Note after the visit, for whoever picks this up.

The customer is a specialist maker of small indexing and feed machines, selling through dealers. They want a geared AC servo motor with a built-in absolute encoder, 3,000 a year, as one unit that bolts on and drives a toothed pulley.

**Ratings:** 100 W, 200 V class, ratio 45:1. At the output 11.5 N m continuous, 34 N m peak and 133 rpm at most. Free play at the output under 4 arcmin. Position must survive a power cut, with at least 200,000 counts per motor turn. The axes are balanced, so nothing has to be held with the power off.

**Their amplifier** stays in the cabinet. It gives three phases at 0.8 A continuous and 2.4 A peak, 5 V for the encoder, and a battery feed. Both cables must unplug at the motor.

**Machine side:** an 85 H7 through bore and four M8 bolts on a 105 mm circle.

**Pulley:** 25 H7 bore for a shaft end 42 mm long, 8 x 7 x 36 key, M6 end screw. It seats 38 mm ahead of the mounting face. Belt pull is 800 N at the middle of that length, mostly downward; some machines instead push 2,800 N along the shaft.

**Room:** 100 mm square round the axis, and 165 mm behind the mounting face. Mass up to 3.5 kg, because one fitter holds it while bolting up.

**Surroundings:** indoors up to 40 °C, with dust and splashes, IP44. Nobody will regrease it.

**Dealers** must be able to change a damaged output shaft, or the motor, without opening the greased gears.

**Cost:** no more than 450 dollars complete, ex works.

We would build it in our own gear and turning shop. Two limits there: we cannot grind or hone tooth flanks after hardening, and we have no nitriding furnace.

---

**What the pulley and the amplifier ask**

The motor must give 100 W / 314 rad/s = 0.32 N m at 3,000 rpm. For 34 N m at the output, with 80% efficiency assumed, it needs 34 / (45 x 0.8) = 0.944, taken as 0.95 N m. The top speed of 133 rpm means 6,000 rpm at the motor.

The belt pulls 59 mm ahead of the mounting face. That lever, rather than the 800 N itself, sizes the output bearing.

**Getting 45:1 inside 100 mm**

| Layout | At the brief's limits | Result |
|---|---|---|
| Worm | at about 55% efficiency, 0.95 x 45 x 0.55 = 24 N m | misses 34 N m |
| Two spur pairs | 80 mm last wheel: 34 / 0.040 = 850 N on one mesh | heavy teeth |
| One planetary stage | 18-tooth sun needs 44 x 18 = 792 ring teeth, 317 mm at module 0.4 | does not fit |
| Two planetary stages | 34 / 5 / 0.0072 / 3 = 315 N a mesh | chosen |

Both stages share one internal gear of 144 teeth, module 0.4. Suns of 18 and 36 teeth give 9:1 and 5:1, exactly 45. A ring for each stage would mean a second broached part and another joint, which the cost target argues against.

**Low play without ground flanks**

Suns and planets are hobbed, case-hardened and barrel finished. Planets are then graded over pins and needles by size. Planet teeth are 0.008 mm thin and the needles have 0.004 mm of play. At the output that gives 0.012/18 + 0.012/16.2/5 rad = 2.8 arcmin.

The ring is quenched and tempered before its teeth are cut, so no furnace distorts them afterwards. Without nitriding, its flanks stay softer than the planets'. The estimate is 400 MPa of contact stress at peak against 650 allowable, still to be tested.

The ring is bolted at its thick end. Its sleeve, 1.2 mm thick behind the teeth, stands free in the housing and yields a little, so the second planets share their load. The second sun floats among its planets.

**Carrying the belt in 13 mm of bearing**

The pull acts 43.5 mm ahead of the bearing, a moment of 800 x 0.0435 = 35 N m.

- Two ball bearings side by side, 7 mm apart, would each see 35 / 0.007 = 5 kN.
- Spread 35 mm apart, the moment puts only 1 kN on each, but they take some 30 mm more length. The pulley fixes the front, so the unit would grow rearward from 151 mm past the 165 mm limit.
- One crossed roller ring of 64 mm pitch diameter takes the moment as a couple of about 0.54 kN, and the thrust as well.

The third is chosen: 40 rollers of 5 x 4.8 mm, graded for 0.002 mm of preload. Half of them face each way, so 2,800 N puts 2,800 / (20 x sin 45°) = 198 N on each. They go in through a side hole, away from the downward pull, which a pinned plug closes.

**A shaft end that dealers can change**

The output shaft is a separate piece on the front of the carrier, held by six M6 screws on a 45 mm circle. At peak each joint must hold 34 / 0.0225 / 6 = 252 N by friction. The carrier is closed behind the screws, so the grease stays in.

At the keyway I count only a 21 mm round: 16 MPa in bending and 19 MPa in torsion. Tripled for the notch, that is 48 and 57 MPa, low against C45's fatigue limits of about 250 and 150 MPa.

**The motor behind it**

The motor is 40 mm square, with twelve wound teeth round a ten-pole magnet of 20 x 32 mm and an air gap of 0.4 mm. Rated torque asks 0.32 / (2π x 0.01² x 0.032) = 16 kPa of shear in the gap, modest without a fan. The axes are balanced, so there is no brake.

The amplifier's 2.4 A sets the motor's length. With a stack and magnet of 30 mm, the estimate for 0.95 N m is 2.5 A hot, so the output would stop at about 33 N m. The peak asks for 30 x 2.5 / 2.4 = 31.3 mm; both are made 32 mm long.

The aluminium frame is shrunk on the stack with 0.05 mm of interference. At 80 K of warming it loses 37 x 80 x 11.4e-6 = 0.034 mm, which leaves 0.016 mm of grip at nominal sizes. The tolerances of bore and stack must together stay below that, and are still to be set.

A split clamp takes the plain 8 mm motor shaft. Its two screws are reached through a plugged hole in the adapter. Turning the output by 4° brings the second one round.

**Knowing the position after a power cut**

A glass disc of 18 bits gives 262,144 counts a turn. A small magnet and sensor count whole turns on the battery feed. Two moulded pins place the board, and the disc is centred on the turning shaft before its adhesive cures.

**Materials and processes**

| Pieces | Material | Process and what it asks |
|---|---|---|
| Flange housing, motor brackets | aluminium A380 | die-cast: draft, cored pockets, stock on fits |
| Adapter | aluminium 6061-T6 | turned |
| Motor frame | aluminium 6063-T6 | extruded: constant section, then bored and milled |
| Outer race, loading plug | 100Cr6 | turned, hardened, track ground with the plug in place |
| Output carrier | 16MnCr5 | turned, milled, hardened, ground |
| Suns, planets | 16MnCr5 | hobbed: room for the hob to run out |
| Ring gear | 42CrMo4 | turned, broached: open at both ends |
| First carrier, coupling | 42CrMo4 | turned |
| Output shaft, rotor shaft | C45 | turned, ground |
| Laminations | M400-50A | stamped, interlocked in the die |
| Encoder cover and base, power base | glass-filled PBT | injection moulded |
| Cover gasket | NBR | die-cut |

In steel, the housing and adapter (about 140 cm³ together) would add 0.7 kg and use up nearly all the reserve under the mass limit.

Bought: rollers, ball bearings, needle cages, second-stage pins, thrust washers, seals, magnets, code disc, lamp, sockets, keys and screws.

**Wires and splashes**

Three phase leads and an earth lead run from the power socket into the frame's open notch. A six-wire harness with a loop lets the encoder cover lift far enough to unplug it. No wire enters the gearhead.

A lip seal runs on the 59 mm hub, and O-rings close three gearhead joints. The cover has a flat gasket, and both sockets are bedded in liquid gasket. A bead of the same closes the motor's bracket joints, which as plain metal fits could let splashes in.

**Building and servicing**

1. Join the carrier and race, load the rollers, pin the plug, and fit the seal and second planets.
2. Bolt this to the housing, then add the ring gear, first stage and grease.
3. Close with the adapter, which already carries the bearing, clamp and first sun.
4. Build the motor and encoder on the bench, with liquid gasket between frame and brackets. Screw them on over another bead, tighten the clamp and plug the hole.
5. Add the output shaft, key and caps.

To change the motor, a dealer pulls the plug, slackens the clamp and removes two screws. The new motor goes on the adapter with a fresh bead of liquid gasket.

**Check against the brief**

| Target | Verdict |
|---|---|
| 100 W, 11.5 N m continuous | 0.32 x 45 x 0.8 = 11.5 N m; hot on 0.8 A, if torque per ampere is as at peak, 0.95 / 2.34 x 0.8 = 0.325 N m, so 11.7 N m; efficiency and heating to be tested |
| 34 N m peak within 2.4 A | by estimate reached cold, and hot at 2.5 x 30 / 32 = 2.34 A; that leaves only 2% on an estimate, so the torque at 0.8 A and at 2.4 A must be measured hot; if it falls short, stack and magnet must grow into the 14 mm free behind |
| 45:1 | met, exact |
| 133 rpm on 200 V | to be tested; the 32 mm stack has 7% more back voltage than one of 30 mm |
| Play under 4 arcmin | 2.8 at graded sizes; to be tested on first units |
| 200,000 counts, kept through a power cut | 262,144 by the disc; battery counting to be tested |
| 800 N, or 2,800 N | static loads carried: the belt puts about 270 N on the worst roller, 1 GPa on its track against 4 GPa; pushed forward, the M3 race screws take 350 N each, against 2.9 kN proof load in class 8.8; life to be tested |
| Machine and pulley fits | met: pilot 85 h7, four 9 mm holes on 105 mm; shaft end 25 h7 x 42 mm, shoulder 38 mm ahead, 8 x 7 x 36 key, M6 thread |
| 100 mm square | met, 90 mm; 27 mm is left above the sockets' seats for the plugs |
| 165 mm behind the face | met, 151 mm |
| 3.5 kg | met, about 2.7 kg |
| Cables unplug | met, by a 4-pole and a 9-pole latching socket |
| IP44, 40 °C | to be tested; the frame's earth path across the motor's sealed bracket joints must also be measured |
| No regreasing | greased for life; to be tested |
| Shaft and motor changed with gears closed | met: the shaft's screw holes are blind, and the sealed input bearing stays in the adapter |
| 450 dollars | not costed; parts, labour and the tooling's share at 3,000 a year must be added up before release; the shared ring, castings, barrel-finished gears and bought needle cages serve it |

Two trade-offs remain. The frame is only 0.8 mm thick where the motor screws' heads go in, with an estimated 116 MPa from the shrink fit. 6063-T6 can yield from about 170 MPa, so the peak stress at that thin spot must be worked out, and the screws moved outward if it comes too near. The ring gear, which has no hard case, is the part to watch in endurance tests.

design.py (build123d, millimetres) builds the pieces and their assembly, and ends with product, the parts list, where each made piece names the folder of its shop programs. Its other words: bodies: what moves as one, the first standing still; joins: how the copies of a body hold; joints: a tree, each at 0 in the pose drawn; flexible: thin and springy; couples: gears, screws, belts and cables; cables: drawn only; order: each copy with the way it comes from, and how far; show: about six seconds of the product at work; stands: false if it is held, hung or bolted down; mounted: what a wall, door or bench holds; planet: wheels on a carrier; in_place: wound, tied or threaded where it sits; yearly: how many are made in a year; spec: the ratings, loads, sizes and flows of such a product; drives: what moves each axis; tools: tool points with their payload. Part 1 of 3:

FILE: design.py
"""Geared AC servo motor: 100 W permanent-magnet motor, absolute encoder and a two-stage planetary gearhead, 45:1.

Every round piece is built along its own z, which points to the rear, with y up.
A station is a distance behind the mounting face of the flange.
"""

import math
from functools import cache

from build123d import *


# ---------------------------------------------------------------- shop standards
PITCH = {2: 0.4, 2.5: 0.45, 3: 0.5, 4: 0.7, 6: 1.0}  # ISO 261 coarse threads
CLEARANCE = {2: 2.4, 2.5: 2.9, 3: 3.4, 4: 4.5, 6: 6.6}
LEAD_IN = 0.3
EDGE = 0.5
ROOT_R = 0.5
PRESS = 0.02  # interference of a press fit, on diameter
SLIP = 0.03  # play of a pilot, on diameter
SNUG = 0.02  # play of a close seat, on diameter
TRUE = 0.005  # play of the ground pilots that centre the gears; they are graded to their fine-bored seats
K5, H6 = 0.006, 0.01  # a bearing seat over, and a shaft end under, its nominal size
H7, N7 = 0.01, -0.01  # bores against their nominal size: sliding seat, tight seat
BOND = 0.04  # play of a bonded seat, on diameter
MOULD_PLAY = 0.2  # play of a moulded seat, across
REAM_STOCK = 0.2
REAM_RUNOUT = 0.8
CAST_STOCK, CAST_R, POCKET_DRAFT = 0.5, 0.8, 4  # die castings: stock on machined faces, inside corners, draft of cored pockets

# ---------------------------------------------------------------- flange housing
FLANGE_SIDE, FLANGE_T, FLANGE_R, FLANGE_DRAFT, FLANGE_EDGE_R = 90, 10, 8, 2, 0.6
MOUNT_CIRCLE, MOUNT_HOLE, MOUNT_ANGLES = 105, 9, (45, 135, 225, 315)  # for M8 machine bolts
EJECTOR_D, EJECTOR_DEPTH, EJECTOR_CIRCLE = 5, 0.2, 99
EJECTOR_ANGLES = [corner + way * 11 for corner in MOUNT_ANGLES for way in (-1, 1)]
PILOT_D, PILOT_L = 85, 8  # machine pilot 85 h7
BARREL_D, BARREL_END, BARREL_DRAFT, CASE_BOSS_D, DOWEL_BOSS_D = 77, 25, 1.5, 8.4, 6.8
FLANGE_POCKETS, PILOT_POCKETS = (82.6, 4, 6.5, 9), (78, 3.4, 9, 6.5)  # circle, width, depth, and degrees from a screw to their ends' centres
CORNER_POCKETS, CORNER_POCKET_DEPTH = ((96, 11, 5.6), (91.4, 21.5, 3.4)), 7  # circle, degrees from a bolt, diameter; all keep the walls near 4
SPIGOT_D, SPIGOT_L = 70, 3.5  # pilots between the housing members
GLAND_D, GLAND_L, ORING_CORD = 71.6, 1.4, 1  # for O-rings 70 x 1
CASE_CIRCLE, CASE_SCREW, CASE_SCREW_L, CASE_THREAD = 78, 4, 20, 8.5
CASE_ANGLES = [22.5 + 45 * k for k in range(8)]
DOWEL_D, DOWEL_ANGLE, DOWEL_DEPTH = 3, 270, 4.2

# ---------------------------------------------------------------- crossed roller bearing and output
RACE_D, RACE_L, RACE_BORE, NOSE_D, NOSE_L = 84, 13, 65.2, 70.4, 5
RACE_CIRCLE, RACE_SCREW, RACE_SCREW_L, RACE_THREAD = 77, 3, 20, 8
TRACK_D, TRACK_AT, TRACK_RELIEF = 64, -15.5, 0.8
ROLLER_D, ROLLER_L, ROLLERS, PRELOAD = 5, 4.8, 40, 0.002  # a full set; the rollers are graded to the ground tracks for this preload
TRACK_HALF = (ROLLER_D - PRELOAD) / math.sqrt(2)
PLUG_D, PLUG_IN, PLUG_OUT, PLUG_SLOT_W, PLUG_SLOT_DEPTH = 8, 32.8, 41.7, 1, 0.8  # the plug lies on +x, out of the way of a hanging load
PLUG_PIN, PLUG_PIN_L, PLUG_PIN_AT = 3, 12, 38.2
LOAD_ASIDE = 0.7  # degrees off the middle of its hole at which a roller goes in
SEAL_D, SEAL_W, SEAL_SEAT = 68, 4, 4.5  # rotary shaft seal 59 x 68 x 4, a size that the seal maker supplies to order
HUB_D, HUB_AT, HUB_L, LAND_D, LAND_END = 59, -27, 6, 62.8, 17
CARRIER_D, CARRIER_FLOOR, WINDOW_W = 55, 22, 24
SOCKET_D, SOCKET_L = 24, 5
OUT_CIRCLE, OUT_SCREW, OUT_SCREW_L, OUT_THREAD, OUT_CBORE, OUT_SEAT = 45, 6, 12, 9, 11, 4.5
OUT_ANGLES = range(0, 360, 60)
OUT_DOWEL, OUT_DOWEL_L, OUT_DOWEL_ANGLE = 4, 10, 270
SHAFT_D, SHAFT_L, SHAFT_FLANGE_T, SHAFT_PILOT_L, SHAFT_FILLET = 25, 42, 11, 4, 0.5  # shaft end 25 h7; a hub with a 0.5 chamfer seats on the shoulder
KEY_W, KEY_H, KEY_L, KEYWAY_DEPTH, KEY_BACK = 8, 7, 36, 4, 3  # parallel key DIN 6885 A
END_THREAD, END_THREAD_L = 6, 12
POST_CIRCLE, POST_SCREW, POST_SCREW_L, POST_THREAD, PLATE_T, PLATE_BORE = 42, 4, 12, 9, 4, 22

# ---------------------------------------------------------------- gearing
MODULE, PRESSURE_ANGLE = 0.4, 20
# Planets are graded over pins, and needles to the planets' bores: 0.012 / 18 + 0.012 / 16.2 / 5 rad is 2.8 arcmin at the output.
BACKLASH, NEEDLE_PLAY = 0.008, 0.004
RING_TEETH, SUN1_TEETH, SUN2_TEETH = 144, 18, 36
PLANET1_TEETH, PLANET2_TEETH = (RING_TEETH - SUN1_TEETH) // 2, (RING_TEETH - SUN2_TEETH) // 2
RATIO1, RATIO2 = 1 + RING_TEETH / SUN1_TEETH, 1 + RING_TEETH / SUN2_TEETH
PIN1_CIRCLE, PIN2_CIRCLE = MODULE * (SUN1_TEETH + PLANET1_TEETH), MODULE * (SUN2_TEETH + PLANET2_TEETH)
PLANET_ANGLES = (90, 210, 330)
POST_ANGLES = [angle - 60 for angle in PLANET_ANGLES]
RING_FLANGE_D, RING_FLANGE_T, RING_SLEEVE_D, RING_MOUTH_D, RING_L = 88, 5, 61, 62, 30  # the sleeve's wall of 1.2 yields to the planets' run-out
PIN1_D, PLANET1_BORE, PLANET1_W, WASHER1_D = 6, 9, 8, 12  # needle cage K 6 x 9 x 8
PIN2_D, PLANET2_BORE, PLANET2_W, WASHER2_D = 8, 11, 13, 14  # needle cage K 8 x 11 x 13
THRUST_T, END_PLAY = 0.5, 0.2
PIN2_L, PIN2_DEPTH = 26, 8
PIN1_END_D, PIN1_HEAD_D, PIN1_HEAD_T, PIN1_LEAD_IN, PIN1_MOUTH = 5, 9.5, 1.5, 0.2, 0.1
CARRIER1_D, CARRIER1_T, CARRIER1_HUB_D, CARRIER1_L, CARRIER1_AT = 44, 6.5, 20, 11, 9.5
SUN2_W, SUN2_SHANK, SUN2_PRESS, SUN2_PIP_D, SUN2_PIP_L = 14, 12, 0.03, 5, 0.35
SUN_KEY_W, SUN_KEY_L, SUN_KEYWAY, HUB_KEYWAY = 4, 8, 2.5, 1.8  # parallel key DIN 6885 A
SUN1_W, SUN1_SHANK, SUN1_SHANK_L, SUN1_PIN, SUN1_PIN_AT = 9.3, 6, 8, 2, 2.8

# ---------------------------------------------------------------- adapter and coupling
DISC_D, DISC_T, BOSS_D, MOTOR_AT = 89, 8, 55, 66.5
WEB_BORE, INPUT_BEARING, INPUT_AT, INPUT_SEAT_L = 25, (15, 28, 7), 38, 10.5  # ball bearing 6902, sealed on both sides
BORE_RING = (29.4, 1.2, 1.3)  # groove, thickness and groove width to DIN 472
SHAFT_RING = (14.3, 1.0, 1.1)  # the same to DIN 471
ACCESS_D, ACCESS_SEAT_D, ACCESS_SEAT_X = 8, 11, 23.5  # key hole for the clamp
COUPLING_AT, COUPLING_L, COUPLING_NOSE_D, COUPLING_NOSE_L = 30.2, 31, 12, 5
SHOULDER_D, SHOULDER_L, NECK_D, COLLAR_D, COLLAR_L, COUPLING_BORE_L = 18, 2, 13, 25, 10, 20.5
SLIT_W, SLIT_L, CLAMP_SCREW, CLAMP_SCREW_L, CLAMP_OFFSET, CLAMP_SEAT, CLAMP_ROOM, CLAMP_NOTCH = 1, 13.5, 4, 12, 7.5, 4, 3.8, 10

# ---------------------------------------------------------------- motor; lengths count from the motor's face
MOTOR_SIDE, MOTOR_R = 40, 2.5
MOTOR_PILOT_D, MOTOR_PILOT_L = 30, 2.5  # 30 h7
MOTOR_CIRCLE, MOTOR_ANGLES, MOTOR_SCREW, MOTOR_SCREW_L, MOTOR_THREAD = 46, (45, 225), 4, 12, 9
TIE_CIRCLE, TIE_ANGLES, TIE_SCREW, TIE_SCREW_L, TIE_SEAT, TIE_CBORE, TIE_THREAD = 45, (135, 315), 3, 55, 3.2, 6, 8.5
FRONT_T, FRONT_SPIGOT_D, FRONT_SPIGOT_L, FRONT_HUB_D, FRONT_HOLE = 5, 36, 1.5, 24, 10
FRONT_POCKET_D, FRONT_POCKET_FLOOR, BRACKET_DRAFT = 32.4, 1.5, 1.5
FRAME_END, FRAME_SCOOP_R = 52.5, 3.7
FRAME_SCOOP_L = MOTOR_SCREW_L + MOTOR_SCREW + 1  # so far the frame's scoops are milled wider, to let the motor screws in
SCOOP_X, SCOOP_Y, SCOOP_R, SCOOP_EDGE_R = 13.4, 14, 3, 0.8
REAR_END, REAR_SPIGOT_L, REAR_ROOM_END, REAR_ROOM_D, REAR_WALL, REAR_HOLE = 64, 1.5, 56, 34.8, 2, 13
REAR_HUB_D, REAR_POCKET_END, REAR_BOSS_D = 23.4, 61, 6.4
REAR_POCKETS = ((20, 50), (106, 160), (200, 248), (292, 340))  # from and to which angle, between the screws' bosses
MOTOR_BEARING, WAVE_GAP = (8, 19, 6), 1  # ball bearing 698, sealed on both sides
STATOR_D, STATOR_BORE, STACK_AT, LAMINATION_T, LAMINATIONS = 37, 20.8, 12.5, 0.5, 64
SHRINK = 0.05  # the frame goes on at 150 C, and still grips by 0.015 when the motor runs 80 K warm
TAB_ANGLE, TAB_W, TAB_H, TAB_PLAY = 300, 2, 0.8, 0.2  # keys the stack in the frame
PEG_D, PEG_H, PEG_CIRCLE = 0.8, 0.25, 34.2  # half-sheared pegs, by which the die locks each sheet into the last
SLOTS, SLOT_FLOOR_D, TOOTH_W, SHOE_T, SLOT_OPENING, SLOT_R = 12, 33.6, 2.6, 0.9, 1.7, 0.25
STACK_L = LAMINATIONS * LAMINATION_T
TOOTH_ANGLES = [360 / SLOTS * k for k in range(SLOTS)]
LINER_T, LINER_CUFF, LINER_TIP = 0.2, 2, 10.5  # the cuff beyond each end of the stack is the creepage path from wire to steel
WEDGE_T, WEDGE_W, WEDGE_OVERHANG = 0.3, 2.4, 4
INSULATOR_D, INSULATOR_BORE, INSULATOR_T, INSULATOR_H, INSULATOR_PLAY, LIP_T, LIP_H = 35.8, 21.2, 2.2, 4.8, 0.05, 1, 3
COIL_OHMS, PEAK_AMPS = 2.57, 2.4
# 87 turns of 0.28 over the enamel take 6.8 of the 7.0 mm2 that the winding needle's lane leaves on each side of a tooth.
COIL_IN, COIL_OUT, NEEDLE_LANE, COIL_WIRE, COIL_LEAD_CIRCLE = 11.7, 16.1, 1.2, 0.5, 30
LINK_BOARD_D, LINK_BOARD_BORE, LINK_BOARD_T, LINK_HOLE = 35.4, 21.5, 1.2, 0.8
PHASE_CIRCLE, PHASE_ANGLES = 24.4, (125, 110, 95)  # U, V, W
GUARD_D, GUARD_BORE, GUARD_H, GUARD_WALL, GUARD_HOLE = 34.4, 20.8, 1.5, 0.8, 1.2
MOTOR_SHAFT_D, MOTOR_SHAFT_L, ROTOR_NECK_D, ROTOR_CORE_D, ROTOR_COLLAR_D, ROTOR_COLLAR_L = 8, 25, 10.5, 15, 17, 1.5  # 8 h6
MAGNET_D, STUB_D, STUB_FLAT, FLAT_START = 20, 6, 2.6, 0.5
WELL_D, WELL_LAND, WELL_RAMP = 14.85, 2.5, 0.5  # the magnet's adhesive lies in a well, between two lands that centre the ring
REAR_BEARING_AT = REAR_END - REAR_WALL - MOTOR_BEARING[2]
INNER_CIRCLE, SMALL_SCREW, SMALL_THREAD = 29, 2, 4.5
EARTH_CIRCLE, EARTH_ANGLE, EARTH_SCREW, EARTH_SCREW_L, EARTH_THREAD = 27, 270, 2.5, 6, 5.8
LUG_D, LUG_T, LUG_L, TOOTHED_D, TOOTHED_T = 5, 0.5, 6, 5.5, 0.4

# ---------------------------------------------------------------- power connector, on top of frame and rear bracket
POWER_X, POWER_AT, POWER_TOP = -6, 47.5, 23
BASE_W, BASE_L, BASE_R, BASE_WALL, BASE_SEAM = 27, 20, 0.8, 1.3, 0.3
BASE_SCREWS, BASE_SCREW_L, BASE_SCREW_HEAD, BASE_THREAD = ((-12.5, 40), (3.5, 55)), 6, 3.8, 3.7  # x and distance from the motor's face
NOTCH_W, NOTCH_AT, NOTCH_R, NOTCH_DEPTH = 11.6, 44.5, 1.5, 6.5  # the connector's way into the frame
POWER_SHROUD, POWER_FLANGE_W, POWER_BLOCK = (15.4, 9.4, 5.6), 18.4, (11, 5, 2)
POWER_PINS = [(-3.75, 0), (-1.25, 0), (1.25, 0), (3.75, 0)]  # earth, U, V, W
CAVITY_D, CAVITY_DEPTH = 1.2, 2.5  # each crimp lies that deep in its own cavity

# ---------------------------------------------------------------- encoder; lengths count from the rear bracket's face
ENCODER_AT = MOTOR_AT + REAR_END
GASKET_T, GASKET_GAP, GASKET_BORE, STOP_D = 1, 0.8, 35, 3.9  # four stops under the cover hold the squeeze at a fifth
COVER_L, COVER_WALL, COVER_DRAFT, COVER_EDGE_R = 19.7, 1.5, 0.5, 0.4
COVER_TOP, COVER_BULGE_D, BULGE_BLEND, NOTCH, NOTCH_KNEE = 20.8, 40.8, 10, 13, 15.6
EAR_L, EAR_RECESS_R = 14.2, 4.2
COVER_CIRCLE, COVER_ANGLES, COVER_SCREW, COVER_SCREW_L, COVER_THREAD = 41, (34, 151, 214, 299), 2.5, 20, 5.5
COVER_SCREW_TURNS = (45, 30, 65, 50)
COVER_ROOM_D, COVER_ROOM_TOP = 35.2, 18.3
GATE_D, GATE_PIP_D, GATE_DEPTH = 6, 2.4, 0.2
DECK_X, DECK_W, DECK_END_W, DECK_KNEE, DECK_LOW, DECK_TOP = 5, 27, 23, 8.2, 20, 22
DECK_BLEND_R, DECK_STEP_R = 2, 0.6  # under its overhang, and along its left side
SIGNAL_AT, TIER_H, TIERS = 9.2, 0.5, ((25.6, 17, 5), (23.6, 14.6, 4.5))
SIGNAL_SHROUD, SIGNAL_BLOCK, SIGNAL_WINDOW = (19.6, 11.4, 4.6), (9.2, 7, 3), (11.4, 7.2)
LATCH_T, LATCH_W, LATCH_L, LATCH_BARB, LATCH_NOSE = 0.6, 5, 5, 0.4, 0.8  # the signal connector's two arms catch under the cover's wall
SEALANT_W, SEALANT_DEPTH, SEALANT_LAND = 1, 0.5, 0.6  # groove round the window, under the signal connector
SIGNAL_PINS = [(2 * (k - 2), -1) for k in range(5)] + [(2 * (k - 1.5), 1) for k in range(4)]
LABEL_W, LABEL_H, LABEL_R, LABEL_AT, FILM_T = 20, 17, 1, (0.5, 9.3), 0.1
RATING_W, RATING_H, RATING_AT = 26, 18, 28
SENSOR_BASE_D, SENSOR_BASE_T, SENSOR_BASE_BORE, SENSOR_SPIGOT_L = 34, 1.5, 10, 1.5
CRUSH_RIB_D, CRUSH_RIBS, CRUSH = 1, 6, 0.08  # centre the base in the bore that is turned with the rear bearing's seat
BOARD_D, BOARD_T, BOARD_AT, BOARD_POST_D, BOARD_SCREW_L, BOARD_HOLE = 34, 1.0, 11, 4.6, 16, 2.2
BOARD_SCREW_ANGLES, BOARD_REST_CIRCLE, BOARD_REST_ANGLES = (0, 180), 31, (60, 120, 240, 300)
BOARD_PIN_D, BOARD_PIN_ANGLES = 1.2, BOARD_REST_ANGLES[1::2]  # place the sensor over its tracks
LAMP_Y, LAMP_D, LAMP_L, LAMP_LEAD_Y, LAMP_LEAD_SPAN, LAMP_WALL = -10, 3.6, 4, -14.5, 2, 1.1
SENSOR_H, READ_GAP = 0.9, 0.5  # the sensor's height under the board, and its air gap to the disc's chrome side
DISC_HUB_AT, DISC_HUB_D, DISC_SEAT_D, SET_SCREW_AT = 2, 12, 9, 2.6
DISC_HUB_L = BOARD_AT - SENSOR_H - READ_GAP - DISC_HUB_AT
CODE_DISC_D, CODE_DISC_T, TURN_MAGNET_T, TURN_MAGNET_SINK = 23.5, 1, 2, 0.6
CENTRING = 0.1  # the disc's play on its hub, in which it is shifted until its tracks run true within 0.002
LEAD_D, LEAD_BEND, HARNESS_D, HARNESS_BEND, HARNESS_PINS = 0.9, 3, 0.6, 2, (0, 1, 6, 2, 3, 4)  # MR, MRR, shield, 0 V, 5 V, battery
HARNESS_Y, HARNESS_H, HARNESS_PITCH, HARNESS_LOOP_Y, LAMP_HOLE = 7, 1.5, 1, 3.5, 0.7  # mouth of the JST SH header

# Caps: rows of height, half width, half depth and fullness; the first row is the widest, at the mould's parting.
SIGNAL_CAP = [(1.2, 11.2, 7.1, 4.5), (1.9, 11.17, 7.07, 4.5), (2.8, 11.13, 7.03, 4.5), (3.9, 11.05, 6.95, 4.5), (5, 10.8, 6.7, 4.4), (5.9, 10, 6.1, 4.1), (6.35, 8.8, 5.4, 3.6),
              (6.55, 7.4, 4.7, 3.1), (6.7, 6, 4, 2.6), (6.9, 4.6, 3.3, 2.3), (7.25, 3.2, 2.5, 2), (7.9, 1.8, 1.6, 2), (8.2, 0.5, 0.5, 2)]
POWER_CAP = [(0.8, 9.1, 6.1, 4.5), (1.6, 9.05, 6.05, 4.5), (2.6, 9, 6, 4.5), (3.7, 8.95, 5.95, 4.5), (4.8, 8.85, 5.85, 4.5), (5.9, 8.55, 5.6, 4.3), (6.8, 7.7, 5.1, 4),
             (7.4, 6.6, 4.5, 3.4), (7.8, 5.4, 3.8, 2.8), (8.15, 4.1, 3.1, 2.4), (8.6, 2.9, 2.4, 2), (9.2, 1.7, 1.5, 2), (9.5, 0.5, 0.5, 2)]
SHROUD_R, CAP_GRIP, CAP_LEAD_IN = 3, 0.3, 0.6

# ---------------------------------------------------------------- stations
RACE_AT = -PILOT_L
RING_AT = BARREL_END
ADAPTER_AT = RING_AT + RING_FLANGE_T
FLOOR_AT = HUB_AT + CARRIER_FLOOR
POST_L = PLANET2_W + 2 * THRUST_T + END_PLAY
PLANET2_AT = FLOOR_AT + THRUST_T + END_PLAY / 2
CARRIER1_END = CARRIER1_AT + CARRIER1_L
JOURNAL1_L = PLANET1_W + 2 * THRUST_T + END_PLAY
PLANET1_AT = CARRIER1_END + THRUST_T + END_PLAY / 2
CLAMP_AT = COUPLING_AT + COUPLING_L - COLLAR_L / 2
AXIS_HEIGHT = FLANGE_SIDE / 2


# ================================================================ drawing aids
STANDING, HANGING = (Align.CENTER, Align.CENTER, Align.MIN), (Align.CENTER, Align.CENTER, Align.MAX)


def polar(radius, angle):
    return radius * math.cos(math.radians(angle)), radius * math.sin(math.radians(angle))


def spots(circle, angles):
    return [polar(circle / 2, angle) for angle in angles]


def on_circle(circle, angles, z, facing=1):
    """Places on a bolt circle, on a face that looks to the rear (1) or to the front (-1)."""
    return [Pos(x, y, z) * Rot(90 - 90 * facing, 0, 0) for x, y in spots(circle, angles)]


def chamfered(corners):
    """(diameter, z) points of a turned outline; a third number chamfers that corner."""
    points = []
    for k, (d, z, *size) in enumerate(corners):
        if not size:
            points.append((d, z))
            continue
        for other in (corners[k - 1], corners[(k + 1) % len(corners)]):
            share = size[0] / math.hypot((other[0] - d) / 2, other[1] - z)
            points.append((d + (other[0] - d) * share, z + (other[1] - z) * share))
    return points


def half_section(corners):
    """The sketch that is revolved about z."""
    with BuildSketch(Plane.XZ) as sketch:
        with BuildLine():
            Polyline([(d / 2, z) for d, z in chamfered(corners)], close=True)
        make_face()
    return sketch.sketch


def tube_section(bore, outside, length, edge):
    return half_section([(bore, 0, edge), (outside, 0, edge), (outside, length, edge), (bore, length, edge)])


def round_corner(part, d, z, radius):
    fillet([e for e in part.edges().filter_by(GeomType.CIRCLE) if abs(e.radius - d / 2) < 1e-3 and abs(e.arc_center.Z - z) < 1e-3], radius)


def tap_drill(size):
    return round(size - PITCH[size], 2)


def tap_drill_depth(size, depth):
    return depth + 2.5 * PITCH[size]


def tapped_holes(places, size, depth):
    with Locations(*places):
        Hole(size / 2, depth)
        Hole(tap_drill(size) / 2, tap_drill_depth(size, depth))


def reamed_holes(places, d, depth):
    with Locations(*places):
        CounterSinkHole(d / 2, d / 2 + LEAD_IN, depth, 90)
        Hole((d - REAM_STOCK) / 2, depth + REAM_RUNOUT)


def through_holes(circle, angles, d, start, end):
    with BuildSketch(Plane.XY.offset(start)) as sketch:
        with Locations(*spots(circle, angles)):
            Circle(d / 2)
    extrude(sketch.sketch, end - start, mode=Mode.SUBTRACT)


def gear_diameters(teeth):
    """Tip and root of a 20 degree full-depth spur gear."""
    return MODULE * (teeth + 2), MODULE * (teeth - 2.5)


def flank(teeth, low, high, thinner, count):
    """(radius, angle from the tooth's middle) along an involute flank."""
    pitch, pressure = MODULE * teeth / 2, math.radians(PRESSURE_ANGLE)
    base = pitch * math.cos(pressure)
    first, last = (math.sqrt(max((r / base) ** 2 - 1, 0)) for r in (low, high))
    half = (math.pi * MODULE / 2 - thinner) / (2 * pitch) + math.tan(pressure) - pressure
    rolls = [first + (last - first) * k / (count - 1) for k in range(count)]
    return [(base * math.hypot(1, t), math.degrees(half - t + math.atan(t))) for t in rolls]


def gear_outline(teeth, root, tip, thinner=0.0, turn=0.0):
    """Involute teeth between two diameters, with a tooth on +x, or turned from there."""
    side = flank(teeth, root / 2, tip / 2, thinner, 5 if teeth < 40 else 3)
    step, edges = 360 / teeth, []
    for k in range(teeth):
        middle = turn + k * step
        up, down = [polar(r, middle - a) for r, a in side], [polar(r, middle + a) for r, a in side[::-1]]
        feet = [polar(root / 2, middle + a) for a in (-side[0][1], side[0][1], step - side[0][1])]
        for points in (up, down):
            edges += [Edge.make_three_point_arc(*points[i:i + 3]) for i in range(0, len(points) - 1, 2)]
        edges += [Edge.make_line(a, b) for a, b in ((feet[0], up[0]), (up[-1], down[0]), (down[-1], feet[1]), (feet[1], feet[2])) if math.dist(a, b) > 1e-6]
    return Face(Wire(edges))


def spur_teeth(teeth, thinner=0.0):
    """Cuts the tooth gaps out of the turned blank."""
    tip, root = gear_diameters(teeth)
    extrude(gear_outline(teeth, root, tip + 0.1, thinner), RING_L, both=True, mode=Mode.INTERSECT)


def track(land, z, way):
    """A V raceway with its grinding relief, from front to rear; way is 1 in the outer ring and -1 in the inner."""
    mouth = TRACK_HALF - abs(land - TRACK_D) / 2
    foot, floor = TRACK_D + way * (2 * TRACK_HALF - TRACK_RELIEF), TRACK_D + way * (2 * TRACK_HALF + 0.2)
    half = TRACK_RELIEF / 2
    return [(land, z - mouth), (foot, z - half), (floor, z - half), (floor, z + half), (foot, z + half), (land, z + mouth)]


# ================================================================ gearhead case
HOUSING_BORE = [(GLAND_D, -PILOT_L, LEAD_IN), (GLAND_D, GLAND_L - PILOT_L), (SPIGOT_D, GLAND_L - PILOT_L, 0.2),
                (SPIGOT_D, BARREL_END - GLAND_L, 0.2), (GLAND_D, BARREL_END - GLAND_L), (GLAND_D, BARREL_END, LEAD_IN)]


def kidneys(circle, width, spans):
    """Curved slots on a circle, each from one angle to another."""
    with BuildSketch() as sketch:
        for start, end in spans:
            SlotArc(Edge.make_circle(circle / 2, start_angle=start, end_angle=end), width)
    return sketch.sketch


def cored(sketch, z, depth, way=1):
    """The room that a drafted core leaves, from z toward the rear (1) or the front (-1), with its floor rounded."""
    with BuildPart(mode=Mode.PRIVATE) as room:
        extrude(Pos(0, 0, z) * sketch, way * depth, taper=POCKET_DRAFT)
        fillet(room.edges().group_by(Axis.Z)[-1 if way > 0 else 0], CAST_R)
    return room.part


@cache
def housing_blank(stock=0.0):
    """The cast flange and the barrel with its bosses, behind the mounting face, with that much stock on both ends."""
    lean = stock * math.tan(math.radians(FLANGE_DRAFT))
    with BuildPart() as blank:
        with BuildSketch(Plane.XY.offset(-stock)):
            RectangleRounded(FLANGE_SIDE + 2 * lean, FLANGE_SIDE + 2 * lean, FLANGE_R + lean)
        extrude(amount=FLANGE_T + stock, taper=FLANGE_DRAFT)
        fillet(blank.edges().group_by(Axis.Z)[-1], FLANGE_EDGE_R)
        with BuildSketch(Plane.XY.offset(FLANGE_T)) as barrel:
            Circle(BARREL_D / 2)
            with Locations(*spots(CASE_CIRCLE, CASE_ANGLES)):
                Circle(CASE_BOSS_D / 2)
            with Locations(*spots(CASE_CIRCLE, [DOWEL_ANGLE])):
                Circle(DOWEL_BOSS_D / 2)
            fillet(barrel.vertices().filter_by(lambda v: abs(math.hypot(v.X, v.Y) - BARREL_D / 2) < 1e-3 and abs(v.Y) > 1), CAST_R + 0.2)
        extrude(amount=BARREL_END - FLANGE_T + stock, taper=BARREL_DRAFT)
        fillet(blank.faces().filter_by(Plane.XY).sort_by(Axis.Z)[1].inner_wires()[0].edges(), CAST_R - 0.2)
        with Locations(*on_circle(EJECTOR_CIRCLE, EJECTOR_ANGLES, FLANGE_T)):
            Cone(EJECTOR_D / 2 - 0.05, EJECTOR_D / 2, EJECTOR_DEPTH, align=HANGING, mode=Mode.SUBTRACT)
    return blank.part


@cache
def housing_pockets():
    """Behind the flange, in the pilot and in the flange's corners; the last two begin in the machining stock."""
    stops = sorted([*CASE_ANGLES, DOWEL_ANGLE])
    between = list(zip(stops, [*stops[1:], stops[0] + 360]))
    rooms = []
    for (circle, width, depth, gap), z, way in ((FLANGE_POCKETS, FLANGE_T, -1), (PILOT_POCKETS, -PILOT_L - CAST_STOCK, 1)):
        rooms.append(cored(kidneys(circle, width, [(a + gap, b - gap) for a, b in between]), z, depth, way))
    with BuildSketch() as corners:
        for circle, aside, d in CORNER_POCKETS:
            with Locations(*spots(circle, [corner + way * aside for corner in MOUNT_ANGLES for way in (-1, 1)])):
                Circle(d / 2)
    return [*rooms, cored(corners.sketch, -CAST_STOCK, CORNER_POCKET_DEPTH)]


def make_flange_housing():
    blank, pockets = housing_blank(), housing_pockets()
    with BuildPart() as housing:
        add(blank)
        revolve(half_section([(0, -PILOT_L), (PILOT_D - SNUG, -PILOT_L, EDGE), (PILOT_D - SNUG, 0), (0, 0)]), Axis.Z)
        add(pockets, mode=Mode.SUBTRACT)
        revolve(half_section([(0, -PILOT_L - 1), (PILOT_D, -PILOT_L - 1), (PILOT_D, -PILOT_L), *HOUSING_BORE,
                              (PILOT_D, BARREL_END), (PILOT_D, BARREL_END + 1), (0, BARREL_END + 1)]), Axis.Z, mode=Mode.SUBTRACT)
        with Locations(*on_circle(MOUNT_CIRCLE, MOUNT_ANGLES, FLANGE_T)):
            CounterSinkHole(MOUNT_HOLE / 2, MOUNT_HOLE / 2 + LEAD_IN, FLANGE_T, 90)
        tapped_holes(on_circle(CASE_CIRCLE, CASE_ANGLES, BARREL_END), CASE_SCREW, CASE_THREAD)
        tapped_holes(on_circle(RACE_CIRCLE, CASE_ANGLES, -PILOT_L, -1), RACE_SCREW, RACE_THREAD)
        reamed_holes(on_circle(CASE_CIRCLE, [DOWEL_ANGLE], BARREL_END) + on_circle(RACE_CIRCLE, [DOWEL_ANGLE], -PILOT_L, -1), DOWEL_D, DOWEL_DEPTH)
    return housing.part


RACE_TRACK_Z, RACE_FRONT = TRACK_AT - RACE_AT, -RACE_L - NOSE_L
RACE_OUTSIDE = [(NOSE_D, RACE_FRONT, LEAD_IN), (NOSE_D, -RACE_L), (RACE_D, -RACE_L, EDGE), (RACE_D, 0, EDGE),
                (SPIGOT_D - TRUE, 0), (SPIGOT_D - TRUE, SPIGOT_L, EDGE)]
RACE_SEAL_SEAT = [(SEAL_D, RACE_FRONT, EDGE), (SEAL_D, RACE_FRONT + SEAL_SEAT), (RACE_BORE, RACE_FRONT + SEAL_SEAT, LEAD_IN)]


def make_outer_race():
    with BuildPart() as race:
        revolve(half_section([*RACE_SEAL_SEAT, *track(RACE_BORE, RACE_TRACK_Z, 1), (RACE_BORE, SPIGOT_L, LEAD_IN), *RACE_OUTSIDE[::-1]]), Axis.Z)
        round_corner(race, NOSE_D, -RACE_L, ROOT_R)
        round_corner(race, SPIGOT_D - TRUE, 0, ROOT_R)
        through_holes(RACE_CIRCLE, CASE_ANGLES, CLEARANCE[RACE_SCREW], -RACE_L, 0)
        through_holes(2 * PLUG_PIN_AT, [0], PLUG_PIN, -RACE_L, 0)
        with Locations(*on_circle(RACE_CIRCLE, [DOWEL_ANGLE], 0)):
            Hole(DOWEL_D / 2 + 0.05, DOWEL_DEPTH)
        with Locations(Pos(RACE_D / 2, 0, RACE_TRACK_Z) * Rot(0, 90, 0)):
            CounterSinkHole(PLUG_D / 2, PLUG_D / 2 + LEAD_IN, RACE_D / 4, 90)
    return race.part


def make_loading_plug():
    """Closes the hole through which the rollers go in. It is pinned in the ring while the raceway is ground, and stays with that ring.
    A blade in its slot turns it to meet the pin. Its z is the bearing's axis."""
    with BuildPart() as plug:
        with Locations(Pos(PLUG_IN) * Rot(0, 90, 0)):
            Cylinder((PLUG_D - TRUE) / 2, PLUG_OUT - PLUG_IN, align=STANDING)
        chamfer(plug.edges().filter_by(GeomType.CIRCLE), 0.2)
        revolve(Rot(0, 0, -20) * half_section(track(RACE_BORE, 0, 1)), Axis.Z, 40, mode=Mode.SUBTRACT)
        with Locations((PLUG_PIN_AT, 0)):
            Hole(PLUG_PIN / 2, PLUG_D)
        with Locations((PLUG_OUT, 0)):
            Box(2 * PLUG_SLOT_DEPTH, PLUG_D, PLUG_SLOT_W, mode=Mode.SUBTRACT)
    return plug.part


RING_BORE, RING_ROOT = MODULE * (RING_TEETH - 2), MODULE * (RING_TEETH + 2.5)
RING_FRONT, RING_REAR = RING_FLANGE_T - RING_L - 4.5, RING_FLANGE_T + SPIGOT_L - EDGE
RING_OUTSIDE = [(RING_SLEEVE_D, RING_FRONT, LEAD_IN), (RING_SLEEVE_D, -SPIGOT_L, 1), (SPIGOT_D - TRUE, -SPIGOT_L, EDGE), (SPIGOT_D - TRUE, 0),
                (RING_FLANGE_D, 0, EDGE), (RING_FLANGE_D, RING_FLANGE_T, EDGE), (SPIGOT_D - TRUE, RING_FLANGE_T), (SPIGOT_D - TRUE, RING_REAR, EDGE)]
RING_INSIDE = [(RING_BORE, RING_FRONT, LEAD_IN), (RING_BORE, RING_FLANGE_T, LEAD_IN), (RING_MOUTH_D, RING_FLANGE_T), (RING_MOUTH_D, RING_REAR, LEAD_IN)]


def make_ring_gear():
    """One internal gear for both stages: bolted at its thick end, its thin sleeve stands free and yields under the second stage."""
    with BuildPart() as ring:
        revolve(half_section(RING_OUTSIDE + RING_INSIDE[::-1]), Axis.Z)
        for z in (0, RING_FLANGE_T):
            round_corner(ring, SPIGOT_D - TRUE, z, ROOT_R)
        through_holes(CASE_CIRCLE, CASE_ANGLES, CLEARANCE[CASE_SCREW], 0, RING_FLANGE_T)
        through_holes(CASE_CIRCLE, [DOWEL_ANGLE], DOWEL_D + 0.1, 0, RING_FLANGE_T)
        extrude(gear_outline(RING_TEETH, RING_BORE - 0.1, RING_ROOT, turn=180 / RING_TEETH), RING_L + 1, both=True, mode=Mode.SUBTRACT)
    return ring.part


ADAPTER_L, ADAPTER_SEAT = MOTOR_AT - ADAPTER_AT, INPUT_AT - ADAPTER_AT
ADAPTER_OUTSIDE = [(DISC_D, 0, EDGE), (DISC_D, DISC_T, EDGE), (BOSS_D, DISC_T), (BOSS_D, ADAPTER_L, EDGE)]
ADAPTER_RECESS = [(GLAND_D, 0, LEAD_IN), (GLAND_D, GLAND_L), (SPIGOT_D, GLAND_L, 0.2), (SPIGOT_D, SPIGOT_L), (WEB_BORE, SPIGOT_L, LEAD_IN)]
ADAPTER_BORE = [(MOTOR_PILOT_D, ADAPTER_L, EDGE), (MOTOR_PILOT_D, ADAPTER_SEAT + INPUT_SEAT_L), (INPUT_BEARING[1] + N7, ADAPTER_SEAT + INPUT_SEAT_L, EDGE),
                (INPUT_BEARING[1] + N7, ADAPTER_SEAT), (WEB_BORE, ADAPTER_SEAT, LEAD_IN)]


def make_adapter():
    with BuildPart() as adapter:
        revolve(half_section(ADAPTER_OUTSIDE + ADAPTER_BORE + ADAPTER_RECESS[::-1]), Axis.Z)
        round_corner(adapter, BOSS_D, DISC_T, ROOT_R)
        with Locations((0, 0, ADAPTER_SEAT + INPUT_BEARING[2] + BORE_RING[2] / 2)):
            Cylinder(BORE_RING[0] / 2, BORE_RING[2], mode=Mode.SUBTRACT)
        through_holes(CASE_CIRCLE, CASE_ANGLES, CLEARANCE[CASE_SCREW], 0, DISC_T)
        reamed_holes(on_circle(CASE_CIRCLE, [DOWEL_ANGLE], 0, -1), DOWEL_D + SLIP, DOWEL_DEPTH)
        tapped_holes(on_circle(MOTOR_CIRCLE, MOTOR_ANGLES, ADAPTER_L), MOTOR_SCREW, MOTOR_THREAD)
        with Locations(Pos(-ACCESS_SEAT_X, -CLAMP_OFFSET, CLAMP_AT - ADAPTER_AT) * Rot(0, -90, 0)):
            Hole(ACCESS_D / 2, ACCESS_SEAT_X - CLAMP_OFFSET)
            Cylinder(ACCESS_SEAT_D / 2, BOSS_D / 2, align=STANDING, mode=Mode.SUBTRACT)
    return adapter.part


# ================================================================ output stage
CARRIER_TRACK_Z, CARRIER_L = TRACK_AT - HUB_AT, CARRIER_FLOOR + POST_L
CARRIER_FRONT = [(HUB_D, 0, 0.8), (HUB_D, HUB_L), (LAND_D, HUB_L, LEAD_IN)]
CARRIER_REAR = [(LAND_D, LAND_END, LEAD_IN), (CARRIER_D, LAND_END), (CARRIER_D, CARRIER_L, LEAD_IN)]


def make_output_carrier():
    """Inner ring of the crossed roller bearing and carrier of the second stage, in one piece."""
    with BuildPart() as carrier:
        revolve(half_section([(0, SOCKET_L), (SOCKET_D, SOCKET_L), (SOCKET_D, 0, EDGE), *CARRIER_FRONT, *track(LAND_D, CARRIER_TRACK_Z, -1), *CARRIER_REAR, (0, CARRIER_L)]), Axis.Z)
        with BuildSketch(Plane.XY.offset(CARRIER_FLOOR)):
            with PolarLocations(0, len(PLANET_ANGLES), PLANET_ANGLES[0]):
                Rectangle(CARRIER_D, WINDOW_W, align=(Align.MIN, Align.CENTER))
        extrude(amount=POST_L, mode=Mode.SUBTRACT)
        reamed_holes(on_circle(PIN2_CIRCLE, PLANET_ANGLES, CARRIER_FLOOR), PIN2_D - PRESS, PIN2_DEPTH)
        tapped_holes(on_circle(POST_CIRCLE, POST_ANGLES, CARRIER_L), POST_SCREW, POST_THREAD)
        tapped_holes(on_circle(OUT_CIRCLE, OUT_ANGLES, 0, -1), OUT_SCREW, OUT_THREAD)
        reamed_holes(on_circle(OUT_CIRCLE, [OUT_DOWEL_ANGLE], 0, -1), OUT_DOWEL, OUT_DOWEL_L / 2)
    return carrier.part


def make_carrier_plate():
    with BuildPart() as plate:
        with BuildSketch():
            Circle(CARRIER_D / 2)
            Circle(PLATE_BORE / 2, mode=Mode.SUBTRACT)
        extrude(amount=PLATE_T)
        with Locations(*on_circle(PIN2_CIRCLE, PLANET_ANGLES, 0, -1)):
            CounterSinkHole((PIN2_D + SLIP) / 2, PIN2_D / 2 + LEAD_IN, PLATE_T, 90)
        with Locations(*on_circle(POST_CIRCLE, POST_ANGLES, PLATE_T)):
            CounterSinkHole(CLEARANCE[POST_SCREW] / 2, 1.12 * POST_SCREW, PLATE_T, 90)  # ISO 10642
    return plate.part


SHAFT_TIP = -SHAFT_FLANGE_T - SHAFT_L
KEY_Z = SHAFT_TIP + KEY_BACK + KEY_L / 2
SHAFT_FRONT = [(SHAFT_D - H6, SHAFT_TIP, 1), (SHAFT_D - H6, -SHAFT_FLANGE_T), (HUB_D, -SHAFT_FLANGE_T, EDGE)]
SHAFT_REAR = [(HUB_D, 0, EDGE), (SOCKET_D - SLIP, 0), (SOCKET_D - SLIP, SHAFT_PILOT_L, EDGE)]


def make_output_shaft():
    with BuildPart() as shaft:
        revolve(half_section([(0, SHAFT_TIP), *SHAFT_FRONT, *SHAFT_REAR, (0, SHAFT_PILOT_L)]), Axis.Z)
        round_corner(shaft, SHAFT_FRONT[1][0], -SHAFT_FLANGE_T, SHAFT_FILLET)
        with Locations(*on_circle(OUT_CIRCLE, OUT_ANGLES, -SHAFT_FLANGE_T, -1)):
            CounterBoreHole(CLEARANCE[OUT_SCREW] / 2, OUT_CBORE / 2, SHAFT_FLANGE_T - OUT_SEAT, SHAFT_FLANGE_T)
        through_holes(OUT_CIRCLE, [OUT_DOWEL_ANGLE], OUT_DOWEL + SLIP, -SHAFT_FLANGE_T, 0)
        tapped_holes(on_circle(0, [0], SHAFT_TIP, -1), END_THREAD, END_THREAD_L)
        with BuildSketch(Plane.XZ.offset(KEYWAY_DEPTH - SHAFT_D / 2)):
            with Locations((0, KEY_Z)):
                SlotOverall(KEY_L, KEY_W - PRESS, rotation=90)  # P9
        extrude(amount=-KEY_H, mode=Mode.SUBTRACT)
    return shaft.part


def planet(teeth, bore, width):
    """The ground bore is the needles' outer raceway."""
    with BuildPart() as gear:
        revolve(tube_section(bore + NEEDLE_PLAY, gear_diameters(teeth)[0], width, LEAD_IN), Axis.Z)
        spur_teeth(teeth, BACKLASH)
    return gear.part


def make_second_planet():
    return planet(PLANET2_TEETH, PLANET2_BORE, PLANET2_W)


def make_first_planet():
    return planet(PLANET1_TEETH, PLANET1_BORE, PLANET1_W)


SUN2_TIP, SUN1_TIP = gear_diameters(SUN2_TEETH)[0], gear_diameters(SUN1_TEETH)[0]
SUN2_OUTSIDE = [(SUN2_PIP_D, -SUN2_W - SUN2_PIP_L), (SUN2_PIP_D + 2 * SUN2_PIP_L, -SUN2_W), (SUN2_TIP, -SUN2_W, LEAD_IN), (SUN2_TIP, 0, 0.2),
                (SUN2_SHANK + SUN2_PRESS, 0), (SUN2_SHANK + SUN2_PRESS, CARRIER1_L, EDGE)]
SUN1_OUTSIDE = [(SUN1_TIP, -SUN1_W, LEAD_IN), (SUN1_TIP, 0, 0.2), (SUN1_SHANK + PRESS, 0), (SUN1_SHANK + PRESS, SUN1_SHANK_L, LEAD_IN)]


def make_second_sun():
    """Floats among its planets; its pip and its rear end take the end thrust."""
    with BuildPart() as sun:
        revolve(half_section([(0, -SUN2_W - SUN2_PIP_L), *SUN2_OUTSIDE, (0, CARRIER1_L)]), Axis.Z)
        spur_teeth(SUN2_TEETH)
        with BuildSketch(Plane.YZ.offset(SUN2_SHANK / 2 - SUN_KEYWAY)):
            with Locations((0, CARRIER1_L / 2)):
                SlotOverall(SUN_KEY_L, SUN_KEY_W - PRESS, rotation=90)  # P9
        extrude(amount=SUN_KEY_W, mode=Mode.SUBTRACT)
    return sun.part


# ================================================================ input stage
CARRIER1_OUTSIDE = [(CARRIER1_HUB_D, 0, LEAD_IN), (CARRIER1_HUB_D, CARRIER1_L - CARRIER1_T), (CARRIER1_D, CARRIER1_L - CARRIER1_T, LEAD_IN), (CARRIER1_D, CARRIER1_L, LEAD_IN)]


def make_first_carrier():
    with BuildPart() as carrier:
        revolve(half_section([(SUN2_SHANK, 0, LEAD_IN), *CARRIER1_OUTSIDE, (SUN2_SHANK, CARRIER1_L, LEAD_IN)]), Axis.Z)
        with Locations(*on_circle(PIN1_CIRCLE, PLANET_ANGLES, CARRIER1_L)):
            CounterSinkHole(PIN1_END_D / 2, PIN1_END_D / 2 + PIN1_MOUTH, CARRIER1_T, 90)
        with BuildSketch():
            Rectangle(SUN2_SHANK / 2 + HUB_KEYWAY, SUN_KEY_W, align=(Align.MIN, Align.CENTER))
        extrude(amount=CARRIER1_L, mode=Mode.SUBTRACT)
    return carrier.part


PIN1_OUTSIDE = [(PIN1_END_D + PRESS, 0.2 - CARRIER1_T, LEAD_IN), (PIN1_END_D + PRESS, 0), (PIN1_D, 0, PIN1_LEAD_IN), (PIN1_D, JOURNAL1_L),
                (PIN1_HEAD_D, JOURNAL1_L), (PIN1_HEAD_D, JOURNAL1_L + PIN1_HEAD_T)]


def make_first_pin():
    with BuildPart() as pin:
        revolve(half_section([(0, PIN1_OUTSIDE[0][1]), *PIN1_OUTSIDE, (0, PIN1_OUTSIDE[-1][1])]), Axis.Z)
    return pin.part


def make_first_sun():
    with BuildPart() as sun:
        revolve(half_section([(0, -SUN1_W), *SUN1_OUTSIDE, (0, SUN1_SHANK_L)]), Axis.Z)
        spur_teeth(SUN1_TEETH)
        with Locations(Pos(0, 0, SUN1_PIN_AT) * Rot(90, 0, 0)):
            Hole(SUN1_PIN / 2, SUN1_SHANK)
    return sun.part


COUPLING_SEAT, COLLAR_Z = INPUT_AT - COUPLING_AT, COUPLING_L - COLLAR_L
COUPLING_SHOULDER = COUPLING_SEAT + INPUT_BEARING[2]

COUPLING_FRONT = [(COUPLING_NOSE_D, 0, LEAD_IN), (COUPLING_NOSE_D, COUPLING_NOSE_L), (INPUT_BEARING[0] + K5, COUPLING_NOSE_L, LEAD_IN),
                  (INPUT_BEARING[0] + K5, COUPLING_SHOULDER), (SHOULDER_D, COUPLING_SHOULDER, 0.2)]
CLAMP_PLACES = [Rot(0, 0, turn) * Pos(-CLAMP_SEAT, -CLAMP_OFFSET, COUPLING_L - COLLAR_L / 2) * Rot(0, -90, 0) for turn in (0, 180)]


def make_coupling():
    """Split clamp for the motor shaft; its two screws face opposite ways, so that it runs in balance."""
    with BuildPart() as coupling:
        revolve(half_section([(SUN1_SHANK, 0, LEAD_IN), *COUPLING_FRONT, (SHOULDER_D, COUPLING_SHOULDER + SHOULDER_L), (NECK_D, COUPLING_SHOULDER + SHOULDER_L),
                              (NECK_D, COLLAR_Z), (COLLAR_D, COLLAR_Z, LEAD_IN), (COLLAR_D, COUPLING_L, LEAD_IN), (MOTOR_SHAFT_D, COUPLING_L, EDGE),
                              (MOTOR_SHAFT_D, COUPLING_L - COUPLING_BORE_L), (SUN1_SHANK, COUPLING_L - COUPLING_BORE_L)]), Axis.Z)
        revolve(half_section([(SHAFT_RING[0], COUPLING_SEAT - SHAFT_RING[2]), (SHOULDER_D, COUPLING_SEAT - SHAFT_RING[2]),
                              (SHOULDER_D, COUPLING_SEAT), (SHAFT_RING[0], COUPLING_SEAT)]), Axis.Z, mode=Mode.SUBTRACT)
        with Locations(Pos(0, 0, SUN1_PIN_AT) * Rot(90, 0, 0)):
            Hole(SUN1_PIN / 2, COUPLING_NOSE_D)
        with Locations(*CLAMP_PLACES):
            Hole(CLAMP_SCREW / 2, COLLAR_D)
            Hole(CLEARANCE[CLAMP_SCREW] / 2, CLAMP_SEAT)
        with BuildSketch(*[Plane(place) for place in CLAMP_PLACES]):
            with Locations((0, CLAMP_ROOM - CLAMP_NOTCH / 2)):
                SlotCenterToCenter(COLLAR_L, CLAMP_NOTCH)
        extrude(amount=COLLAR_D, mode=Mode.SUBTRACT)
        with Locations((0, 0, COUPLING_L)):
            Box(SLIT_W, COLLAR_D + 1, SLIT_L, align=HANGING, mode=Mode.SUBTRACT)
    return coupling.part


# ================================================================ motor
def corner_cut(x, y, radius, turn=0):
    """All that lies beyond x and y, with its corner rounded."""
    with BuildSketch() as sketch:
        with Locations(Rot(0, 0, turn) * Pos(x, y)):
            RectangleRounded(MOTOR_SIDE, MOTOR_SIDE, radius, align=Align.MIN)
    return sketch.sketch


def motor_outline(x, y, radius, top=0.0):
    """The motor's square, with two corners scooped for the mounting screws, and that much higher at the top."""
    with BuildSketch() as sketch:
        with Locations((0, top / 2)):
            RectangleRounded(MOTOR_SIDE, MOTOR_SIDE + top, MOTOR_R)
        add([corner_cut(x, y, radius, turn) for turn in (0, 180)], mode=Mode.SUBTRACT)
        fillet([v for v in sketch.vertices() if v.X * v.Y > 0 and max(abs(v.X), abs(v.Y)) > MOTOR_SIDE / 2 - 0.01], SCOOP_EDGE_R)
    return sketch.sketch


FRONT_TOP = FRONT_T + FRONT_SPIGOT_L
FRONT_BORE = [(MOTOR_BEARING[1] + H7, FRONT_TOP, LEAD_IN), (MOTOR_BEARING[1] + H7, -WAVE_GAP), (FRONT_HOLE, -WAVE_GAP, LEAD_IN)]


def front_pocket():
    """Between the bearing's hub and the spigot; it begins 1 above them."""
    with BuildSketch() as sketch:
        Circle(FRONT_POCKET_D / 2)
        Circle(FRONT_HUB_D / 2, mode=Mode.SUBTRACT)
    return cored(sketch.sketch, FRONT_TOP + 1, FRONT_TOP + 1 - FRONT_POCKET_FLOOR, -1)


def make_front_bracket():
    pocket = front_pocket()
    with BuildPart() as bracket:
        with BuildSketch():
            RectangleRounded(MOTOR_SIDE, MOTOR_SIDE, MOTOR_R)
        extrude(amount=FRONT_T, taper=BRACKET_DRAFT)
        revolve(half_section([(FRONT_HOLE, -MOTOR_PILOT_L), (MOTOR_PILOT_D - SNUG, -MOTOR_PILOT_L, LEAD_IN), (MOTOR_PILOT_D - SNUG, 1), (FRONT_SPIGOT_D - SNUG, 1),
                              (FRONT_SPIGOT_D - SNUG, FRONT_TOP, LEAD_IN), (FRONT_HOLE, FRONT_TOP)]), Axis.Z)
        add(pocket, mode=Mode.SUBTRACT)
        revolve(half_section([(0, FRONT_TOP + 1), (FRONT_HUB_D, FRONT_TOP + 1), (FRONT_HUB_D, FRONT_TOP), *FRONT_BORE, (FRONT_HOLE, -MOTOR_PILOT_L), (0, -MOTOR_PILOT_L)]),
                Axis.Z, mode=Mode.SUBTRACT)
        through_holes(MOTOR_CIRCLE, MOTOR_ANGLES, CLEARANCE[MOTOR_SCREW], 0, FRONT_T)
        with Locations(*on_circle(TIE_CIRCLE, TIE_ANGLES, 0, -1)):
            CounterBoreHole(CLEARANCE[TIE_SCREW] / 2, TIE_CBORE / 2, TIE_SEAT, FRONT_T)
    return bracket.part


MOTOR_TOP = MOTOR_SIDE / 2
FRAME_L, FRAME_SCOOP = FRAME_END - FRONT_T, polar(MOTOR_CIRCLE / 2, 45)[0] - FRAME_SCOOP_R
FRAME_BORE = [(STATOR_D, FRAME_L, LEAD_IN), (STATOR_D, STACK_AT - FRONT_T), (FRONT_SPIGOT_D, STACK_AT - FRONT_T), (FRONT_SPIGOT_D, 0)]


def tab(play=0.0):
    """The laminations' key or, with play, its way in the frame."""
    with BuildSketch() as sketch:
        with Locations(Rot(0, 0, TAB_ANGLE)):
            RectangleRounded(STATOR_D / 2 + TAB_H + play, TAB_W + play, 0.3, align=(Align.MIN, Align.CENTER))
    return sketch.sketch


def lead_notch(start, end):
    """Opens the top wall between two lengths, for the power connector's block and its leads."""
    with BuildSketch(Plane.XZ.offset(-MOTOR_TOP)) as sketch:
        with Locations((POWER_X, (start + end) / 2)):
            RectangleRounded(NOTCH_W, end - start, NOTCH_R)
    extrude(sketch.sketch, NOTCH_DEPTH, mode=Mode.SUBTRACT)


def base_screw_hole(screw, face):
    x, station = BASE_SCREWS[screw]
    tapped_holes([Pos(x, MOTOR_TOP, station - face) * Rot(-90, 0, 0)], SMALL_SCREW, BASE_THREAD)


def make_motor_frame():
    """Shrunk on the whole stack; one bore centres the stator and the rear bracket."""
    with BuildPart() as frame:
        extrude(motor_outline(FRAME_SCOOP, FRAME_SCOOP, FRAME_SCOOP_R), FRAME_SCOOP_L)
        extrude(Pos(0, 0, FRAME_SCOOP_L) * motor_outline(SCOOP_X, SCOOP_Y, SCOOP_R), FRAME_L - FRAME_SCOOP_L)
        extrude(tab(TAB_PLAY), FRAME_L, mode=Mode.SUBTRACT)
        revolve(half_section([(0, FRAME_L + 1), (STATOR_D + 1, FRAME_L + 1), (STATOR_D + 1, FRAME_L), *FRAME_BORE, (0, 0)]), Axis.Z, mode=Mode.SUBTRACT)
        through_holes(TIE_CIRCLE, TIE_ANGLES, CLEARANCE[TIE_SCREW], 0, FRAME_L)
        lead_notch(NOTCH_AT - FRONT_T, FRAME_L + 2 * NOTCH_R)
        base_screw_hole(0, FRONT_T)
    return frame.part


REAR_L, REAR_FLOOR, REAR_PAD_STOCK = REAR_END - FRAME_END, REAR_ROOM_END - FRAME_END, 0.7
REAR_SPIGOT = [(STATOR_D - SNUG, -REAR_SPIGOT_L, LEAD_IN), (STATOR_D - SNUG, 0)]
REAR_BORE = [(MOTOR_BEARING[1] + H7, REAR_FLOOR, EDGE), (MOTOR_BEARING[1] + H7, REAR_L - REAR_WALL), (REAR_HOLE, REAR_L - REAR_WALL, LEAD_IN)]


@cache
def rear_body(stock=0.0):
    """The cast outside of the rear bracket, with stock for the connector's pad, and that much on both ends."""
    lean = stock * math.tan(math.radians(BRACKET_DRAFT))
    outline = motor_outline(SCOOP_X, SCOOP_Y, SCOOP_R, REAR_PAD_STOCK)
    return Pos(0, 0, -stock) * extrude(offset(outline, lean, mode=Mode.PRIVATE) if stock else outline, REAR_L + 2 * stock, taper=BRACKET_DRAFT, mode=Mode.PRIVATE)


@cache
def rear_room():
    """The cored inside: room for the leads, with a boss for the power base's screw, and four pockets round the bearing's hub."""
    mouth = Cone(REAR_ROOM_D / 2 + 0.2, REAR_ROOM_D / 2, REAR_SPIGOT_L + 1, align=HANGING, mode=Mode.PRIVATE)
    with BuildSketch() as leads:
        Circle(REAR_ROOM_D / 2)
        with Locations((BASE_SCREWS[1][0], REAR_ROOM_D / 2)):
            Circle(REAR_BOSS_D / 2, mode=Mode.SUBTRACT)
        fillet(leads.vertices().filter_by(lambda v: v.Y > 1 and math.hypot(v.X, v.Y) > REAR_ROOM_D / 2 - 0.01), 2 * CAST_R)
    width = (REAR_ROOM_D - REAR_HUB_D) / 2 - 0.1
    return mouth + cored(leads.sketch, 0, REAR_FLOOR) + cored(kidneys(REAR_HUB_D + width, width, REAR_POCKETS), 0, REAR_POCKET_END - FRAME_END)


def make_rear_bracket():
    body, room = rear_body(), rear_room()
    with BuildPart() as bracket:
        add(body)
        revolve(half_section([(0, -REAR_SPIGOT_L), *REAR_SPIGOT, (0, 0)]), Axis.Z)
        add(room, mode=Mode.SUBTRACT)
        revolve(half_section([(0, 0), (REAR_HUB_D, 0), (REAR_HUB_D, REAR_FLOOR), *REAR_BORE, (REAR_HOLE, REAR_L, LEAD_IN), (REAR_HUB_D, REAR_L), (REAR_HUB_D, REAR_L + 1), (0, REAR_L + 1)]),
                Axis.Z, mode=Mode.SUBTRACT)
        with Locations((0, MOTOR_TOP, 0)):
            Box(MOTOR_SIDE, 1, REAR_L, align=(Align.CENTER, Align.MIN, Align.MIN), mode=Mode.SUBTRACT)
        lead_notch(-REAR_SPIGOT_L - 2 * NOTCH_R, REAR_FLOOR)
        base_screw_hole(1, FRAME_END)
        tapped_holes(on_circle(TIE_CIRCLE, TIE_ANGLES, 0, -1), TIE_SCREW, TIE_THREAD)
        tapped_holes(on_circle(EARTH_CIRCLE, [EARTH_ANGLE], REAR_FLOOR, -1), EARTH_SCREW, EARTH_THREAD)
        tapped_holes(on_circle(COVER_CIRCLE, COVER_ANGLES, REAR_L), COVER_SCREW, COVER_THREAD)
        tapped_holes(on_circle(INNER_CIRCLE, BOARD_SCREW_ANGLES, REAR_L), SMALL_SCREW, SMALL_THREAD)
    return bracket.part


def slot_corners(tooth, inner, outer):
    """Half the outline of the slot that lies on +x, between teeth of that width: under the shoe, and at the slot's floor."""
    corners = []
    for radius in (inner, outer):
        corners.append(polar(radius, 180 / SLOTS - math.degrees(math.asin(tooth / 2 / radius))))
    return corners
